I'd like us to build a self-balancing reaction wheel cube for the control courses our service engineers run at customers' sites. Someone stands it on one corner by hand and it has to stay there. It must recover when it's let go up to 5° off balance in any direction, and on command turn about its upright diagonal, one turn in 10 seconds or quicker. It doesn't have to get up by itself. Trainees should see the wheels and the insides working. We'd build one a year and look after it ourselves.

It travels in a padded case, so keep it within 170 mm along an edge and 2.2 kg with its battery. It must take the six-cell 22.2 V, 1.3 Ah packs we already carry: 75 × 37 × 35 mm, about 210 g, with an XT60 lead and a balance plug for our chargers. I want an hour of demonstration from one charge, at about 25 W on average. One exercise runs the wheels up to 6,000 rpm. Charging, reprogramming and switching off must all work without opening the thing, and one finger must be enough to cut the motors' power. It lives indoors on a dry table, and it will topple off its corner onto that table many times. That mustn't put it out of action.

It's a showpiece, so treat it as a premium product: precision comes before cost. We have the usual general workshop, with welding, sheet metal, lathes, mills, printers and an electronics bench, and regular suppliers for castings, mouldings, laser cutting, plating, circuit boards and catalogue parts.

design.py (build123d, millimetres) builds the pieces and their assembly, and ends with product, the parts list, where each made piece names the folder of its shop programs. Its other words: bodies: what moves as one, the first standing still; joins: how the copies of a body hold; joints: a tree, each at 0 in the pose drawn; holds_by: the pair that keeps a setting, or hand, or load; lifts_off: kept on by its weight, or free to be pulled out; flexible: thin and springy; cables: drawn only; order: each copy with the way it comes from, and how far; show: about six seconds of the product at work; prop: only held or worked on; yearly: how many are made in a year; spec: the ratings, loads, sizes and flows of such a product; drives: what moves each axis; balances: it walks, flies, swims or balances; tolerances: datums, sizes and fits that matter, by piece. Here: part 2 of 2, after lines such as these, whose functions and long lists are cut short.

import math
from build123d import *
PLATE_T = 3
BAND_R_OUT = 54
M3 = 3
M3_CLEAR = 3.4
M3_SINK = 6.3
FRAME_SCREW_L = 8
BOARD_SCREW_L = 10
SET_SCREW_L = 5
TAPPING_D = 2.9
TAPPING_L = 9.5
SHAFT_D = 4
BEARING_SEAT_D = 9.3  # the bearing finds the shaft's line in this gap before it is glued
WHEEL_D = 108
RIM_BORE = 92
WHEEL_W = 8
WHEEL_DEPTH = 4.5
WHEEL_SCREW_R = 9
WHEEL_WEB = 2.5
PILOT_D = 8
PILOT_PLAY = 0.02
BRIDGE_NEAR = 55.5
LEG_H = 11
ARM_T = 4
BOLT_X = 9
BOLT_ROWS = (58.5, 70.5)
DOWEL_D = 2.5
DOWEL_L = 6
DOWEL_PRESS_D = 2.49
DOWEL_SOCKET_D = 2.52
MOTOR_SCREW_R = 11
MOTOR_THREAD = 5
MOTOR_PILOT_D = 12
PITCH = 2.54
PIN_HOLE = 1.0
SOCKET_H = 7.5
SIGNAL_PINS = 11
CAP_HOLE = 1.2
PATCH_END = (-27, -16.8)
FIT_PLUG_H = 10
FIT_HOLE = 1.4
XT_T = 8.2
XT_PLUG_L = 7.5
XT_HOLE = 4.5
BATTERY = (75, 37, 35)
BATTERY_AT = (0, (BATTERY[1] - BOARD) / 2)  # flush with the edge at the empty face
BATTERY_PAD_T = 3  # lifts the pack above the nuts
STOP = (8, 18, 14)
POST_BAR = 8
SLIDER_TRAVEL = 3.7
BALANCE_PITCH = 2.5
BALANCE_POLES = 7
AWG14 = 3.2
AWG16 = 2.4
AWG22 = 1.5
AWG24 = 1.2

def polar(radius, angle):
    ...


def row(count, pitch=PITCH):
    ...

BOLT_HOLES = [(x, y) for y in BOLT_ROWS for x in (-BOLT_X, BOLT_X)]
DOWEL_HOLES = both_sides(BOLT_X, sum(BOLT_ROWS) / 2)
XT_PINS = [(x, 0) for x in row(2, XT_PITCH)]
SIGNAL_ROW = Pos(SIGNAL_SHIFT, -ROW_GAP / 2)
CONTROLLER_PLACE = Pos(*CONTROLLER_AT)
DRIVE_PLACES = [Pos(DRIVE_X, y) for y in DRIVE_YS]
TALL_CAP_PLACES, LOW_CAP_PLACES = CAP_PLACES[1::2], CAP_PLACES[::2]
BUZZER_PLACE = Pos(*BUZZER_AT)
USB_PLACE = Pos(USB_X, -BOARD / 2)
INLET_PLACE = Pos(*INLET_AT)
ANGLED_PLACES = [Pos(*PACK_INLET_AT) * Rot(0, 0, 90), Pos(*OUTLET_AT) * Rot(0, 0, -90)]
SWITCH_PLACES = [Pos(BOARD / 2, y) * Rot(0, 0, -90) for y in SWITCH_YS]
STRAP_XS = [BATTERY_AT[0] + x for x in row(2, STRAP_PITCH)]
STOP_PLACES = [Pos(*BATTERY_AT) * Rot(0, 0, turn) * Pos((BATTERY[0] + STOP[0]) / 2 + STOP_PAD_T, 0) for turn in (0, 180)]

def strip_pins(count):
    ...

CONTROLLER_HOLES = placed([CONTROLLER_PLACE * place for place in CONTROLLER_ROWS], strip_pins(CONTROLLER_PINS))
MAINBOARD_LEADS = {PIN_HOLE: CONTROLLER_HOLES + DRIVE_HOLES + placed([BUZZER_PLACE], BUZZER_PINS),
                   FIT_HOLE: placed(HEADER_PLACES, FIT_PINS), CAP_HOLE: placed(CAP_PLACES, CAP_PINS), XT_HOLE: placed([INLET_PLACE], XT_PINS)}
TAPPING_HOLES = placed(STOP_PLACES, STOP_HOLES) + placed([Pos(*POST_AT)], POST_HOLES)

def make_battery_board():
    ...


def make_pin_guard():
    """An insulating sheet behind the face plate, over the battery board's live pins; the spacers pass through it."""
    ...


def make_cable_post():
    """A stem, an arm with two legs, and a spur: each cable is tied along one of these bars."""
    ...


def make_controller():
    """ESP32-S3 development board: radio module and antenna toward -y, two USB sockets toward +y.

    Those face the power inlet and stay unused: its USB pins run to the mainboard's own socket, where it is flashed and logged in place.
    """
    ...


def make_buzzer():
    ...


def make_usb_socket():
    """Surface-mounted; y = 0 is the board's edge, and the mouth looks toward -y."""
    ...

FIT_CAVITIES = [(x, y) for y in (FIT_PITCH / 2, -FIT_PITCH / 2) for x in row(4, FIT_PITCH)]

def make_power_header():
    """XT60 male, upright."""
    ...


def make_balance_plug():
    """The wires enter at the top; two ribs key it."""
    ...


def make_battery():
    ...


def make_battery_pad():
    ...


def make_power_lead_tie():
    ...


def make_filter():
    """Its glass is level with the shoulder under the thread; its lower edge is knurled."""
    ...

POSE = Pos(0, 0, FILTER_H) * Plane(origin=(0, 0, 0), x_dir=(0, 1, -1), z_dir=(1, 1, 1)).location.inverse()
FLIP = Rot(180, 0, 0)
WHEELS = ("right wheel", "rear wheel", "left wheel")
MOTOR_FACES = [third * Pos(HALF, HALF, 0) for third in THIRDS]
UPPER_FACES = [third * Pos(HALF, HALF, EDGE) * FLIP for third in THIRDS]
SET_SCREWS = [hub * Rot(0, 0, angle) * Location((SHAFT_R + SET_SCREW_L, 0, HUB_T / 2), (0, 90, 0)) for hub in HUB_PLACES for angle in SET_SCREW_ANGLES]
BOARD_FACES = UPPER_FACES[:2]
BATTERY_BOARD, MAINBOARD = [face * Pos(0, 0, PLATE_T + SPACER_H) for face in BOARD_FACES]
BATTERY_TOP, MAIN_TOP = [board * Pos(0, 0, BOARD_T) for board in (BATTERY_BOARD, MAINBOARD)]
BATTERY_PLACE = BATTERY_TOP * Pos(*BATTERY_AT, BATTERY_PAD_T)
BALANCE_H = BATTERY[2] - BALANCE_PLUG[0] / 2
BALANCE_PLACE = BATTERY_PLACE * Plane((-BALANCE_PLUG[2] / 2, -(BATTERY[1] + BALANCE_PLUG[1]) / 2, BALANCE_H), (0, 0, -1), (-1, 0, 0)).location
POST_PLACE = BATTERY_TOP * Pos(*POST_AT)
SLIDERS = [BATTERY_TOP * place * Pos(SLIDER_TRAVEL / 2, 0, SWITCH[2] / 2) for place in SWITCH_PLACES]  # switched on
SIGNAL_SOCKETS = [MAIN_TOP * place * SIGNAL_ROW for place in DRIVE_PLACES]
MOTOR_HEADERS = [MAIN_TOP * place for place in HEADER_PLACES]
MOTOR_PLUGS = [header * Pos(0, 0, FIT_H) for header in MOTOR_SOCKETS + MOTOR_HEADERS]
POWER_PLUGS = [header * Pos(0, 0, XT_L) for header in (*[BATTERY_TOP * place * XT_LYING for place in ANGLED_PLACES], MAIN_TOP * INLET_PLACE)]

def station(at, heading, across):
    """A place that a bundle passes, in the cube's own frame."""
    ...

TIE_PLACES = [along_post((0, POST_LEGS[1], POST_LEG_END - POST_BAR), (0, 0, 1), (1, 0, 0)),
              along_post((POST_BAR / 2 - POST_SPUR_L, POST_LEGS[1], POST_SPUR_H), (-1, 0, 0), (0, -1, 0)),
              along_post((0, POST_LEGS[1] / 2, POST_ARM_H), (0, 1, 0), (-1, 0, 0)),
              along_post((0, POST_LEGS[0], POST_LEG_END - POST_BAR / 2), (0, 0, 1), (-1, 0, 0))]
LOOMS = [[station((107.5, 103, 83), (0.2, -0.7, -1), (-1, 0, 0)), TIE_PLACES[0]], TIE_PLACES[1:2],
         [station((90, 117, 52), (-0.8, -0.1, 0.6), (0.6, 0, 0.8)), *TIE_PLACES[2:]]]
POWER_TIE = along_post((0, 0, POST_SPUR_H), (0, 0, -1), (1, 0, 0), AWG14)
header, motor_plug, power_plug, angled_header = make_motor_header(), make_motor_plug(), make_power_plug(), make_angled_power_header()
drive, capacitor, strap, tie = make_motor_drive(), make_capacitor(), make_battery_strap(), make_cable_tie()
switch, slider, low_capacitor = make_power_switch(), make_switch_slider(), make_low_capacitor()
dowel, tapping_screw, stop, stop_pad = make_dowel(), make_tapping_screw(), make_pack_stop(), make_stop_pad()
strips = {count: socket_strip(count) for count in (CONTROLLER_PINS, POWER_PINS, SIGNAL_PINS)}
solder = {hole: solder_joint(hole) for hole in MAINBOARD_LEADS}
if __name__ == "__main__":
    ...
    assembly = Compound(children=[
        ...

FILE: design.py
        *[place * strips[SIGNAL_PINS] for place in SIGNAL_SOCKETS],  # Drive signal socket
        MAIN_TOP * CONTROLLER_PLACE * Pos(0, 0, SOCKET_H) * make_controller(),  # Controller-1
        *[MAIN_TOP * place * Pos(0, 0, SOCKET_H) * drive for place in DRIVE_PLACES],  # Motor drive
        *[MAIN_TOP * place * capacitor for place in TALL_CAP_PLACES],  # Bulk capacitor
        *[MAIN_TOP * place * low_capacitor for place in LOW_CAP_PLACES],  # Low bulk capacitor
        MAIN_TOP * BUZZER_PLACE * make_buzzer(),  # Buzzer-1
        MAIN_TOP * USB_PLACE * make_usb_socket(),  # USB socket-1
        *[place * header for place in MOTOR_HEADERS],  # Motor header
        MAIN_TOP * INLET_PLACE * make_power_header(),  # Power header-1
        *[MAINBOARD * place * solder[PIN_HOLE] for place in MAINBOARD_LEADS[PIN_HOLE]],  # Strip solder
        *[MAINBOARD * place * solder[FIT_HOLE] for place in MAINBOARD_LEADS[FIT_HOLE]],  # Header solder
        *[MAINBOARD * place * solder[CAP_HOLE] for place in MAINBOARD_LEADS[CAP_HOLE]],  # Capacitor solder
        *[MAINBOARD * place * solder[XT_HOLE] for place in MAINBOARD_LEADS[XT_HOLE]],  # Inlet solder
        BATTERY_BOARD * make_battery_board(),  # Battery board-1
        *[BATTERY_TOP * place * angled_header for place in ANGLED_PLACES],  # Angled power header
        *[BATTERY_TOP * place * switch for place in SWITCH_PLACES],  # Power switch
        *[place * slider for place in SLIDERS],  # Switch slider
        BOARD_FACES[0] * Pos(0, 0, PLATE_T) * make_pin_guard(),  # Pin guard-1
        *[BATTERY_TOP * place * stop for place in STOP_PLACES],  # Pack stop
        *[BATTERY_TOP * place * Pos(-STOP[0] / 2, 0) * stop_pad for place in STOP_PLACES],  # Stop pad
        POST_PLACE * make_cable_post(),  # Cable post-1
        *[BATTERY_BOARD * place * FLIP * tapping_screw for place in TAPPING_HOLES],  # Tapping screw
        BATTERY_TOP * Pos(*BATTERY_AT) * make_battery_pad(),  # Battery pad-1
        BATTERY_PLACE * make_battery(),  # Battery-1
        BALANCE_PLACE * make_balance_plug(),  # Balance plug-1
        *[BATTERY_BOARD * Pos(x, BATTERY_AT[1]) * strap for x in STRAP_XS],  # Battery strap
        *[place * motor_plug for place in MOTOR_PLUGS],  # Motor plug
        *[place * power_plug for place in POWER_PLUGS],  # Power plug
        *[place * tie for place in TIE_PLACES],  # Cable tie
        POWER_TIE * make_power_lead_tie(),  # Power lead tie-1
        Pos(0, 0, 0) * make_filter(),  # Standing disc-1
    ])


# ---------------------------------------------------------------- wiring

def point(place, x=0, y=0, z=0):
    return [round(v, 3) for v in (place * Pos(x, y, z)).position]


def way(place, x=0, y=0, z=1):
    return [round(v, 5) for v in ((place * Pos(x, y, z)).position - place.position).normalized()]


def wire(d, finish, *places):
    """Through places, heading along the z of each."""
    return {"d": d, "finish": finish, "through": [["frame", point(place), way(place)] for place in places]}


def plugged(plug, x, y, back, arriving=False):
    """Where a wire lies in its plug, and where it leaves the plug's back."""
    ends = [plug * Pos(x, y, back - 2.5), plug * Pos(x, y, back)]
    return [end * FLIP for end in reversed(ends)] if arriving else ends


# Poles of a motor plug: Hall 1, Hall 2, 5 V, phase 3, Hall 3, ground, phase 1, phase 2
MOTOR_WIRES = (AWG22, AWG22, AWG22, AWG16, AWG22, AWG16, AWG16, AWG16)
BUNDLE = ((-2.9, 0.9), (-1.6, 1.9), (0, 2.4), (2, 1.7), (-2.9, -0.9), (-0.9, -0.2), (0, -2.4), (2.2, -0.9))
motor_cables = [wire(d, "black rubber", *plugged(MOTOR_PLUGS[3 + k], *cavity, FIT_PLUG_H), *[place * Pos(*lay) for place in LOOMS[k]],
                     *plugged(MOTOR_PLUGS[k], *cavity, FIT_PLUG_H, True))
                for k in range(3) for d, cavity, lay in zip(MOTOR_WIRES, FIT_CAVITIES, BUNDLE)]

POLES = ("black rubber", "red rubber")
POWER_WAY = [station((109, 55, 58), (0, 0.45, 1), (0, 1, 0)), POWER_TIE * Rot(0, 0, 180), station((103, 60, 120), (-0.55, -0.35, 0.75), (0, 1, 0))]
power_cables = [wire(AWG14, colour, *plugged(POWER_PLUGS[2], *pin, XT_PLUG_L), *[place * Pos(x, 0) for place in POWER_WAY], *plugged(POWER_PLUGS[1], *pin, XT_PLUG_L, True))
                for colour, pin, x in zip(POLES, XT_PINS, row(2, POST_BAR - AWG14))]
PACK_SIDE = BATTERY_PLACE * Pos(-BATTERY[0] / 2, -BATTERY[1] / 2, 0) * Rot(90, 0, 0)
battery_cables = [wire(AWG14, colour, PACK_SIDE * Pos(x, 10), PACK_SIDE * Pos(x + 13, 8, out) * Rot(0, 90, 0), *plugged(POWER_PLUGS[0], *pin, XT_PLUG_L, True))
                  for colour, pin, x, out in zip(POLES, XT_PINS, (5, 9), (16, 11))]
balance_wires = [wire(AWG24, POLES[k == 0], PACK_SIDE * Pos(5, BALANCE_H - 0.9 * x - 1), BALANCE_PLACE * Pos(x, 3.5, 20) * FLIP,
                      *plugged(BALANCE_PLACE, x, 0, 0, True)) for k, x in enumerate(row(BALANCE_POLES, BALANCE_PITCH))]


def patch_wire(board, a, b, bow):
    """A loop of copper wire on the solder side, from joint a to joint b."""
    a, b = Vector(*a, -0.8), Vector(*b, -0.8)
    side = (b - a).normalized().rotate(Axis.Z, 90)
    return {"d": 0.8, "finish": "copper", "through": [["frame", point(board, *p), way(board, *v)] for p, v in ((a, side), ((a + b) / 2 + side * bow, b - a), (b, -side))]}


patch_wires = [patch_wire(MAINBOARD * place * SIGNAL_ROW, strip_pins(SIGNAL_PINS)[0], strip_pins(SIGNAL_PINS)[3], 1.5 * PITCH) for place in DRIVE_PLACES]
patch_wires.append(patch_wire(MAINBOARD, tuple(CONTROLLER_HOLES[0].position)[:2], PATCH_END, 3))


# ---------------------------------------------------------------- order of assembly

def copies(name, first, count=1):
    return [f"{name}-{first + k}" for k in range(count)]


SOLDERS = ("Strip solder", "Header solder", "Capacitor solder", "Inlet solder")
SOLDER_JOINTS = [copy for name, places in zip(SOLDERS, MAINBOARD_LEADS.values()) for copy in copies(name, 1, len(places))]


def put(names, place, z, travel):
    """The copies come along the place's z axis, from that side."""
    return {"put": names, "from": way(place, z=z), "travel": travel}


def plug_in(name, place, lift, *moves):
    """The plug is brought over its header from the side (moves in the cube's own frame), then pushed home."""
    return {"put": [name], "path": [[lift * v for v in way(place)], *[[round(v, 3) for v in (POSE * Pos(*move)).position - POSE.position] for move in moves]]}


def wheel_unit(k):
    """The hub is clamped 1.5 off the bridge, against a feeler gauge, before the wheel covers its set screws.

    The wheel is then balanced on its own motor to G6.3 (2 g mm) at its three spots, and marked to its hub.
    The bearing is bonded to the shaft against the hub's nose. Its outer ring is glued last, from outside, once the
    dowelled plate is screwed down, so that it sets in line with the motor's bearings and ties wheel and plate both ways.
    """
    face, n = MOTOR_FACES[k], k + 1
    return {"group": f"{WHEELS[k]} unit", "steps": [
        {"put": [f"Motor bridge-{n}"]},
        put(copies("Bridge dowel", 2 * k + 1, 2), face, -1, 10),
        put([f"Motor {part}-{n}" for part in ("stator", "Hall board", "socket", "rotor", "shaft")], face, 1, 25),
        put(copies("Motor screw", 3 * k + 1, 3), face, -1, 25),
        put([f"Hub-{n}"], face, -1, 20),
        *[put([f"Set screw-{3 * k + j + 1}"], SET_SCREWS[3 * k + j], 1, 10) for j in range(3)],
        put([f"Reaction wheel-{n}"], face, -1, 20),
        put(copies("Wheel screw", 3 * k + 1, 3), face, -1, 15),
        put([f"Bearing outer ring-{n}", f"Bearing inner ring-{n}"], face, -1, 10),
        put([f"Motor plate-{n}"], face, -1, 15),
        put(copies("Bridge screw", 4 * k + 1, 4), face, -1, 15)]}


def on_plate(k, board, *linings):
    """A board goes onto its face plate with four screws, spacers and nuts."""
    face = BOARD_FACES[k]
    return [{"put": [f"Face plate-{k + 1}"]}, put(copies("Board screw", 4 * k + 1, 4), face, -1, 15), put(copies("Board spacer", 4 * k + 1, 4), face, 1, 12),
            *[put([lining], face, 1, 12) for lining in linings], put([board], face, 1, 15), put(copies("Board nut", 4 * k + 1, 4), face, 1, 10)]


MAINBOARD_PARTS = (copies("Motor header", 1, 3) + copies("Bulk capacitor", 1, 2) + copies("Low bulk capacitor", 1, 2)
                   + ["Power header-1", "Buzzer-1", "USB socket-1"])
MAINBOARD_STRIPS = copies("Controller socket", 1, 2) + copies("Drive power socket", 1, 3) + copies("Drive signal socket", 1, 3)
TIES = copies("Cable tie", 1, len(TIE_PLACES)) + ["Power lead tie-1"]
battery_unit = {"group": "battery unit", "steps": [
    {"group": "soldered battery board", "steps": [
        {"put": ["Battery board-1"]}, put(copies("Angled power header", 1, 2), BATTERY_BOARD, 1, 10),
        *[put([f"Power switch-{n}", f"Switch slider-{n}"], BATTERY_BOARD, 1, 10) for n in (1, 2)],
        put(copies("Pack stop", 1, 2) + ["Cable post-1"], BATTERY_BOARD, 1, 20), put(copies("Tapping screw", 1, len(TAPPING_HOLES)), BATTERY_BOARD, -1, 15)]},
    *on_plate(0, "@soldered battery board", "Pin guard-1"), put(["Battery pad-1"] + copies("Stop pad", 1, 2), BATTERY_BOARD, 1, 20)]}
control_unit = {"group": "control unit", "steps": [
    {"group": "soldered mainboard", "steps": [
        {"put": ["Mainboard-1"]}, put(MAINBOARD_STRIPS, MAINBOARD, 1, 12), put(MAINBOARD_PARTS, MAINBOARD, 1, 20),
        # Soldered by hand with an iron; the battery board's joints are not drawn
        {"put": SOLDER_JOINTS, "in_place": "poured"}]},
    *on_plate(1, "@soldered mainboard"),
    put(["Controller-1"] + copies("Motor drive", 1, 3), MAINBOARD, 1, 20)]}


def corner_screws(k):
    return put(copies("Corner screw", 4 * k + 1, 4), (MOTOR_FACES + UPPER_FACES)[k], -1, 15)


def parts_of(steps):
    return [name for step in steps for name in (parts_of(step["steps"]) if "group" in step else step["put"]) if not name.startswith("@")]


# The first plate takes four corners; the other four go on with the second, third and fourth.
# The pack and the last plugs go in through the last open face. Every screw and nut in metal takes medium thread locker.
cube = {"group": "cube", "steps": [
    {"put": [f"@{WHEELS[0]} unit"]}, put(["Right corner-1", "Right corner-2", "Left corner-1", "Left corner-2"], MOTOR_FACES[0], 1, 20), corner_screws(0),
    put([f"@{WHEELS[1]} unit"], MOTOR_FACES[1], -1, 50), put(["Right corner-3", "Left corner-4"], MOTOR_FACES[1], 1, 20), corner_screws(1),
    put([f"@{WHEELS[2]} unit"], MOTOR_FACES[2], -1, 50), put(["Right corner-4"], MOTOR_FACES[2], 1, 20), corner_screws(2),
    plug_in("Motor plug-3", MOTOR_PLUGS[2], 10, (0, 15, 25), (0, 90, 0)), put(["Motor plug-1"], MOTOR_PLUGS[0], 1, 12),
    put(["@battery unit"], UPPER_FACES[0], -1, 100), put(["Left corner-3"], UPPER_FACES[0], 1, 20), corner_screws(3),
    put(["@control unit"], UPPER_FACES[1], -1, 45), corner_screws(4),
    plug_in("Power plug-3", POWER_PLUGS[2], 8, (0, 0, 70), (-50, 0, 0), (0, 120, 0)), plug_in("Power plug-2", POWER_PLUGS[1], 8, (0, -90, 0)),
    *[put([f"Motor plug-{n}"], MOTOR_PLUGS[n - 1], 1, 12) for n in (4, 5, 6)],
    plug_in("Battery-1", BATTERY_PLACE, XT_T - BATTERY_PAD_T + 1, (0, 70, 0)), {"put": copies("Battery strap", 1, 2), "in_place": "threaded"},
    put(["Motor plug-2"], MOTOR_PLUGS[1], 1, 12), {"put": TIES, "in_place": "tied"},
    put(["Face plate-3"], UPPER_FACES[2], -1, 15), corner_screws(5),
    put(["Balance plug-1"], UPPER_FACES[2], -1, 35), plug_in("Power plug-1", POWER_PLUGS[0], 8, (0, 30, 0))]}
units = [wheel_unit(0), wheel_unit(1), wheel_unit(2), battery_unit, control_unit, cube]
order = [*units, {"put": ["Standing disc-1"]}, {"put": ["@cube"], "from": [0, 0, 1], "travel": 20}]


# ---------------------------------------------------------------- product

def made(folder, material, finish):
    return {"folder": folder, "material": material, "finish": finish}


def bought(name, finish, material, grams):
    return {"bought": name, "finish": finish, "material": material, "grams": grams}


def torx_screw(length):
    thread = {"male": True, "d": M3, "pitch": 0.5, "from": [0, 0, (M3 - M3_SINK) / 2], "to": [0, 0, -length]}
    return {"bought": f"countersunk Torx screw ISO 14581 M3x{length}, thread lock", "finish": "stainless steel", "material": STAINLESS, "threads": [thread]}


ALUMINIUM, STAINLESS = "aluminium 7075-T6", "stainless steel 304"
MOTOR = "flat brushless motor 24 V 60 W, 43 mm outer rotor, 36 mNm/A, with Hall sensors as its encoder"
BEARING = "flanged ball bearing F684ZZ 4 x 9 x 4"
SLIDE_SWITCH = "right-angle slide switch 28 V, two poles of 6 A"
FRAME_SCREW = torx_screw(FRAME_SCREW_L)
TIE = {**bought("cable tie 2.5 x 100", "black plastic", "PA6", 0.2), "flexible": True}
MOTOR_THREADS = [{"male": False, "d": M3, "pitch": 0.5, "from": [*polar(MOTOR_SCREW_R, 60 + 120 * k), 0], "to": [*polar(MOTOR_SCREW_R, 60 + 120 * k), MOTOR_THREAD]} for k in range(3)]
TURNING = {name: [f"{piece}-{k + 1}" for piece in ("Reaction wheel", "Hub", "Motor rotor", "Motor shaft", "Bearing inner ring")]
           + copies("Wheel screw", 3 * k + 1, 3) + copies("Set screw", 3 * k + 1, 3) for k, name in enumerate(WHEELS)}
SLIDING = {f"switch {n}": [f"Switch slider-{n}"] for n in (1, 2)}
MOVING = {**TURNING, **SLIDING}
TOP_RPM = 6000
TORQUE_CONSTANT = 0.036
DRIVE_AMPS = {"rated": 2, "peak": 6}
TILT = 5  # what the wheels can still catch
CAUGHT = dict(zip(WHEELS, (1170, -900, -270)))
SPIN_RATIO = 10.5  # turns of each wheel for one of the cube, from their inertias

product = {
    "name": "Self-balancing reaction wheel cube robot",
    "yearly": 1,
    "pieces": {
        "Motor plate": made("motor_plate", ALUMINIUM, "aluminium"),
        "Face plate": made("face_plate", ALUMINIUM, "aluminium"),
        "Right corner": made("right_corner", STAINLESS, "stainless steel"),
        "Left corner": made("left_corner", STAINLESS, "stainless steel"),
        "Motor bridge": made("motor_bridge", "stainless steel 17-4PH H1025", "stainless steel"),
        "Hub": made("hub", STAINLESS, "stainless steel"),
        "Reaction wheel": made("reaction_wheel", STAINLESS, "stainless steel"),
        "Mainboard": {"folder": "mainboard", "material": "FR4", "finish": "#0b7a43 plastic"},
        "Battery board": {"folder": "battery_board", "material": "FR4", "finish": "#0b7a43 plastic"},
        "Pin guard": made("pin_guard", "PET", "clear"),
        "Pack stop": made("pack_stop", "PETG", "black plastic"),
        "Cable post": made("cable_post", "PETG", "black plastic"),
        "Corner screw": FRAME_SCREW,
        "Bridge screw": FRAME_SCREW,
        "Motor screw": FRAME_SCREW,
        "Wheel screw": FRAME_SCREW,
        "Board screw": torx_screw(BOARD_SCREW_L),
        "Tapping screw": {"bought": f"TAPPING {TAPPING_D}x{TAPPING_L}"},
        "Bridge dowel": {"bought": f"ISO2338 {DOWEL_D}x{DOWEL_L}", "finish": "stainless steel"},
        "Set screw": {"bought": f"ISO4026 M3x{SET_SCREW_L}"},
        "Board nut": {"bought": "ISO4032 M3", "finish": "stainless steel"},
        "Board spacer": bought("black anodised aluminium spacer 6 x 3.2 x 3", "black paint", "aluminium", 0.16),
        # One bought motor in five pieces; its own two bearings are not drawn
        "Motor stator": {**bought(MOTOR, "stainless steel", "steel", 60), "threads": MOTOR_THREADS},
        "Motor Hall board": bought(MOTOR, "#0b6a43 plastic", "FR4", 5),
        "Motor socket": bought(MOTOR, "white plastic", "PA6", 3),
        "Motor rotor": bought(MOTOR, "black paint", "steel", 41),
        "Motor shaft": bought(MOTOR, "stainless steel", "steel", 4),
        "Bearing outer ring": bought(BEARING, "stainless steel", "bearing steel 100Cr6", 0.8),
        "Bearing inner ring": bought(BEARING, "stainless steel", "bearing steel 100Cr6", 0.3),
        "Controller socket": bought("socket strip 1 x 22, 2.54 pitch", "black plastic", "PBT-GF30", 1.7),
        "Drive power socket": bought("socket strip 1 x 13, 2.54 pitch, 3 A lasting, 6 A peak", "black plastic", "PBT-GF30", 1),
        "Drive signal socket": bought("socket strip 1 x 11, 2.54 pitch", "black plastic", "PBT-GF30", 0.9),
        **{name: {"bought": "lead-free solder wire", "finish": "chrome", "material": "tin", "grams": 0.02} for name in SOLDERS},
        "Controller": bought("microcontroller module ESP32-S3-DevKitC-1, 5 V", "black plastic", "FR4", 10),
        "Motor drive": bought("four-quadrant servo driver module ESCON 24/2, 24 V, 6 A peak", "#0b6a43 plastic", "FR4", 7),
        "Bulk capacitor": bought("electrolytic capacitor 120 uF 63 V, 12.5 x 15", "#35262a plastic", "aluminium", 2.8),
        "Low bulk capacitor": bought("polymer capacitor 68 uF 50 V, 10 x 8", "aluminium", "aluminium", 1),
        "Buzzer": bought("buzzer 5 V 30 mA, 12 x 7.5", "black plastic", "PBT-GF30", 1.4),
        "USB socket": bought("connector USB micro-B socket, Molex 47346", "chrome", "brass C260", 0.3),
        "Motor header": bought("connector Mini-Fit Jr 5566 header, 8 poles, 9 A", "white plastic", "PA6", 3),
        "Motor plug": bought("connector Mini-Fit Jr 5557 plug, 8 poles, 9 A", "white plastic", "PA6", 3.5),
        "Power header": bought("connector XT60 male, 30 A", "#f2b01e plastic", "PA6", 3.5),
        "Angled power header": bought("connector XT60PW male, 30 A", "#f2b01e plastic", "PA6", 4),
        "Power plug": bought("connector XT60 female plug, 30 A", "#f2b01e plastic", "PA6", 3.5),
        "Power switch": bought(SLIDE_SWITCH, "dark red plastic", "bakelite", 3.5),
        "Switch slider": bought(SLIDE_SWITCH, "black plastic", "PA6", 0.2),
        "Balance plug": bought("connector JST XH plug, 7 poles, for the charger", "white plastic", "PA6", 0.6),
        "Battery pad": bought("self-adhesive anti-slip foam rubber pad, 3 mm", "black rubber", "foam", 2),
        "Stop pad": bought("self-adhesive foam rubber pad, 2 mm", "black rubber", "foam", 0.15),
        "Battery": bought("lithium-polymer battery pack 6S 22.2 V 1.3 Ah 29 Wh", "#2a2c30 plastic", "lithium-polymer cells", 210),
        "Cable tie": TIE,
        "Power lead tie": TIE,
        "Standing disc": {**bought("camera lens filter 52 mm", "black paint", "glass", 14), "prop": True},
        "Battery strap": {**bought("hook-and-loop strap 12 x 200", "black fabric", "fabric", 1.5), "flexible": True},
    },
    "bodies": {"ground": ["Standing disc-1"], "frame": [copy for copy in parts_of(units) if not any(copy in body for body in MOVING.values())], **MOVING},
    "joins": [
        *[[f"Bearing outer ring-{n}", f"Motor plate-{n}", "glue"] for n in (1, 2, 3)],
        # A medium retaining compound, which a puller parts
        *[[f"Bearing inner ring-{n}", f"Motor shaft-{n}", "glue"] for n in (1, 2, 3)],
        *[[dowel, f"Motor bridge-{k + 1}", "press"] for k in range(3) for dowel in copies("Bridge dowel", 2 * k + 1, 2)],
        *[[part, "Mainboard-1", "solder"] for part in MAINBOARD_STRIPS + MAINBOARD_PARTS + SOLDER_JOINTS],
        *[[part, "Battery board-1", "solder"] for part in copies("Angled power header", 1, 2) + copies("Power switch", 1, 2)],
        # The socket strips and the XT60s grip with sprung contacts, and part by hand
        *[["Controller-1", socket, "press"] for socket in copies("Controller socket", 1, 2)],
        *[[f"Motor drive-{n}", f"Drive {kind} socket-{n}", "press"] for n in (1, 2, 3) for kind in ("power", "signal")],
        *[[plug, header, "snap"] for plug, header in zip(copies("Motor plug", 1, 6), copies("Motor socket", 1, 3) + copies("Motor header", 1, 3))],
        *[[plug, header, "press"] for plug, header in zip(copies("Power plug", 1, 3), copies("Angled power header", 1, 2) + ["Power header-1"])],
        ["Battery pad-1", "Battery board-1", "glue"], ["Pin guard-1", "Face plate-1", "glue"],
        *[[f"Stop pad-{n}", f"Pack stop-{n}", "glue"] for n in (1, 2)],
        *[[tie, "Cable post-1", "tie"] for tie in TIES],
        # Each strap is drawn tight and closes on its own hooks, which are not drawn
        *[[strap, held, "tie"] for strap in copies("Battery strap", 1, 2) for held in ("Battery-1", "Battery board-1")],
    ],
    # The wheels' reaction tilts and turns the cube about its tip.
    # That is no ball in a socket but a point that weight and friction keep on the disc; past this range the cube falls
    "joints": [{"name": "tip", "type": "ball", "on": "ground", "moves": "frame", "at": point(POSE), "axis": [0, 0, 1], "range": [-TILT, TILT], "lifts_off": True},
               *[{"name": name, "type": "hinge", "on": "frame", "moves": name, "at": point(face, z=WHEEL_DEPTH + WHEEL_W / 2), "axis": way(face)} for name, face in zip(WHEELS, MOTOR_FACES)],
               *[{"name": name, "type": "slide", "on": "frame", "moves": name, "at": point(place), "axis": way(place, 1, 0, 0), "range": [-SLIDER_TRAVEL, 0],
                  "holds_by": [f"Switch slider-{n}", f"Power switch-{n}"]} for n, (name, place) in enumerate(zip(SLIDING, SLIDERS), 1)]],
    # The driver's current sets the torque; the motor alone would bear 0.11 N m for good. Top speed takes a pack over 23 V, of 25.2 when charged.
    "drives": [{"joint": name, "by": [f"Motor stator-{k + 1}", f"Motor rotor-{k + 1}"], **{word: round(amps * TORQUE_CONSTANT, 3) for word, amps in DRIVE_AMPS.items()},
                "speed": TOP_RPM * 6, "brake": False} for k, name in enumerate(WHEELS)],
    "balances": True,
    # The wheel runs true only if the hub's bore is square to its face and the motor sits parallel to the plate.
    "tolerances": {
        "Hub": {"general": "ISO 2768-fH", "datums": [[WHEEL_SCREW_R - M3, 0, 0], [SHAFT_D / 2, 0, 1]],
                "features": [{"at": [SHAFT_D / 2, 0, 1], "size": "H7", "ra": 0.8}, {"at": [(PILOT_D - PILOT_PLAY) / 2, 0, -1], "size": "h7", "position": 0.02}]},
        "Reaction wheel": {"general": "ISO 2768-fH", "datums": [[WHEEL_SCREW_R - M3, 0, WHEEL_WEB], [PILOT_D / 2, 0, 1]],
                           "features": [{"at": [PILOT_D / 2, 0, 1], "size": "H7"}, {"at": [WHEEL_D / 2, 0, WHEEL_W / 2], "position": 0.03, "ra": 1.6},
                                        {"at": [-RIM_BORE / 2, 0, WHEEL_W / 2], "position": 0.04}]},
        "Motor bridge": {"general": "ISO 2768-fH", "datums": [[BOLT_X, BOLT_ROWS[0] + M3, 0], *[[x + DOWEL_PRESS_D / 2, y, 2] for x, y in DOWEL_HOLES]],
                         "features": [{"at": [MOTOR_PILOT_D / 2, 0, LEG_H + ARM_T / 2], "size": "H7", "position": 0.04}, {"at": [0, BRIDGE_NEAR / 2, LEG_H + ARM_T], "place": 0.03},
                                      *[{"at": [x + DOWEL_PRESS_D / 2, y, 2], "size": "JS7", "position": 0.02} for x, y in DOWEL_HOLES],
                                      *[{"at": [x + M3 / 2, y, 2], "position": 0.08} for x, y in BOLT_HOLES]]},
        "Motor plate": {"general": "ISO 2768-fH", "datums": [[0, BAND_R_OUT, PLATE_T], *[[x + DOWEL_SOCKET_D / 2, y, PLATE_T - 1] for x, y in DOWEL_HOLES]],
                        "features": [{"at": [BEARING_SEAT_D / 2, 0, PLATE_T / 2], "size": "H8", "position": 0.04},
                                     *[{"at": [x + DOWEL_SOCKET_D / 2, y, PLATE_T - 1], "size": "H7", "position": 0.02} for x, y in DOWEL_HOLES],
                                     *[{"at": [x + M3_CLEAR / 2, y, PLATE_T - 0.5], "position": 0.08} for x, y in BOLT_HOLES]]},
        **{piece: {"general": "ISO 2768-fH"} for piece in ("Face plate", "Right corner", "Left corner")}},

    # Rails   22.2 V, 18.5 A peak: battery > 14 AWG > XT60 > 20 A blade fuse > two switches in parallel > two MOSFETs > XT60 > 14 AWG > XT60 > mainboard's inner planes
    #         the MOSFETs close softly, only while both switches are on; under 19.4 V they cut the whole load off until the pack is back at 21.7 V
    #         braking current returns to the pack through them, or through a diode past them and the switches
    #         5 V, 1 A: step-down converter behind a 1.5 A fuse and a diode; feeds the controller, the buzzer and the servo outputs
    #         it runs down to about 17 V, so the buzzer can warn of a low pack, from 21 V until the cut-off
    #         3.3 V and 1.8 V, under 50 mA: linear regulators from the 5 V; feed the inertial sensor
    #         3.3 V of the controller, 2 mA: through a patch wire to the pull-ups of the I2C bus
    #         Hall 5 V, 35 mA: from each drive, for its own motor's sensors
    # Motors  right, rear and left wheel: drives 1, 2 and 3 (6 A peak), headers M1, M2 and M3, phases and ground in 16 AWG
    # Sensors three Hall sensors in each motor: its drive's inputs, through the same plug, in 22 AWG
    #         inertial sensor: on the mainboard, on the controller's I2C; the pack's voltage: a divider to an analogue input
    # Stop    either switch alone opens the MOSFETs and cuts the drives, as does the controller's enable line; no brake is fitted
    # Charge  by an outside balancing charger, on the pack's own XT60 and its balance plug, both reached through the closed frame
    # USB     the mainboard's socket takes a lead through the open bay above it, and can feed the 5 V while the pack is off
    "cables": motor_cables + power_cables + battery_cables + balance_wires + patch_wires,
    "order": order,
    "show": [{"move": {"tip.tilt": 3, **dict(zip(WHEELS, (300, -600, 300)))}, "seconds": 0.8},
             {"move": {"tip.tilt": -1.5, "tip.lean": 2.5, **dict(zip(WHEELS, (1020, -1200, 180)))}, "seconds": 0.9},
             {"move": {"tip.tilt": 0, "tip.lean": 0, **CAUGHT}, "seconds": 0.8},
             {"move": {"tip.turn": 360, **{name: angle - 360 * SPIN_RATIO for name, angle in CAUGHT.items()}}, "seconds": 3.5}],
    "spec": {"grams": 1850, "volts": 22.2, "watts": 25, "run_hours": 1, "rpm": TOP_RPM},
}
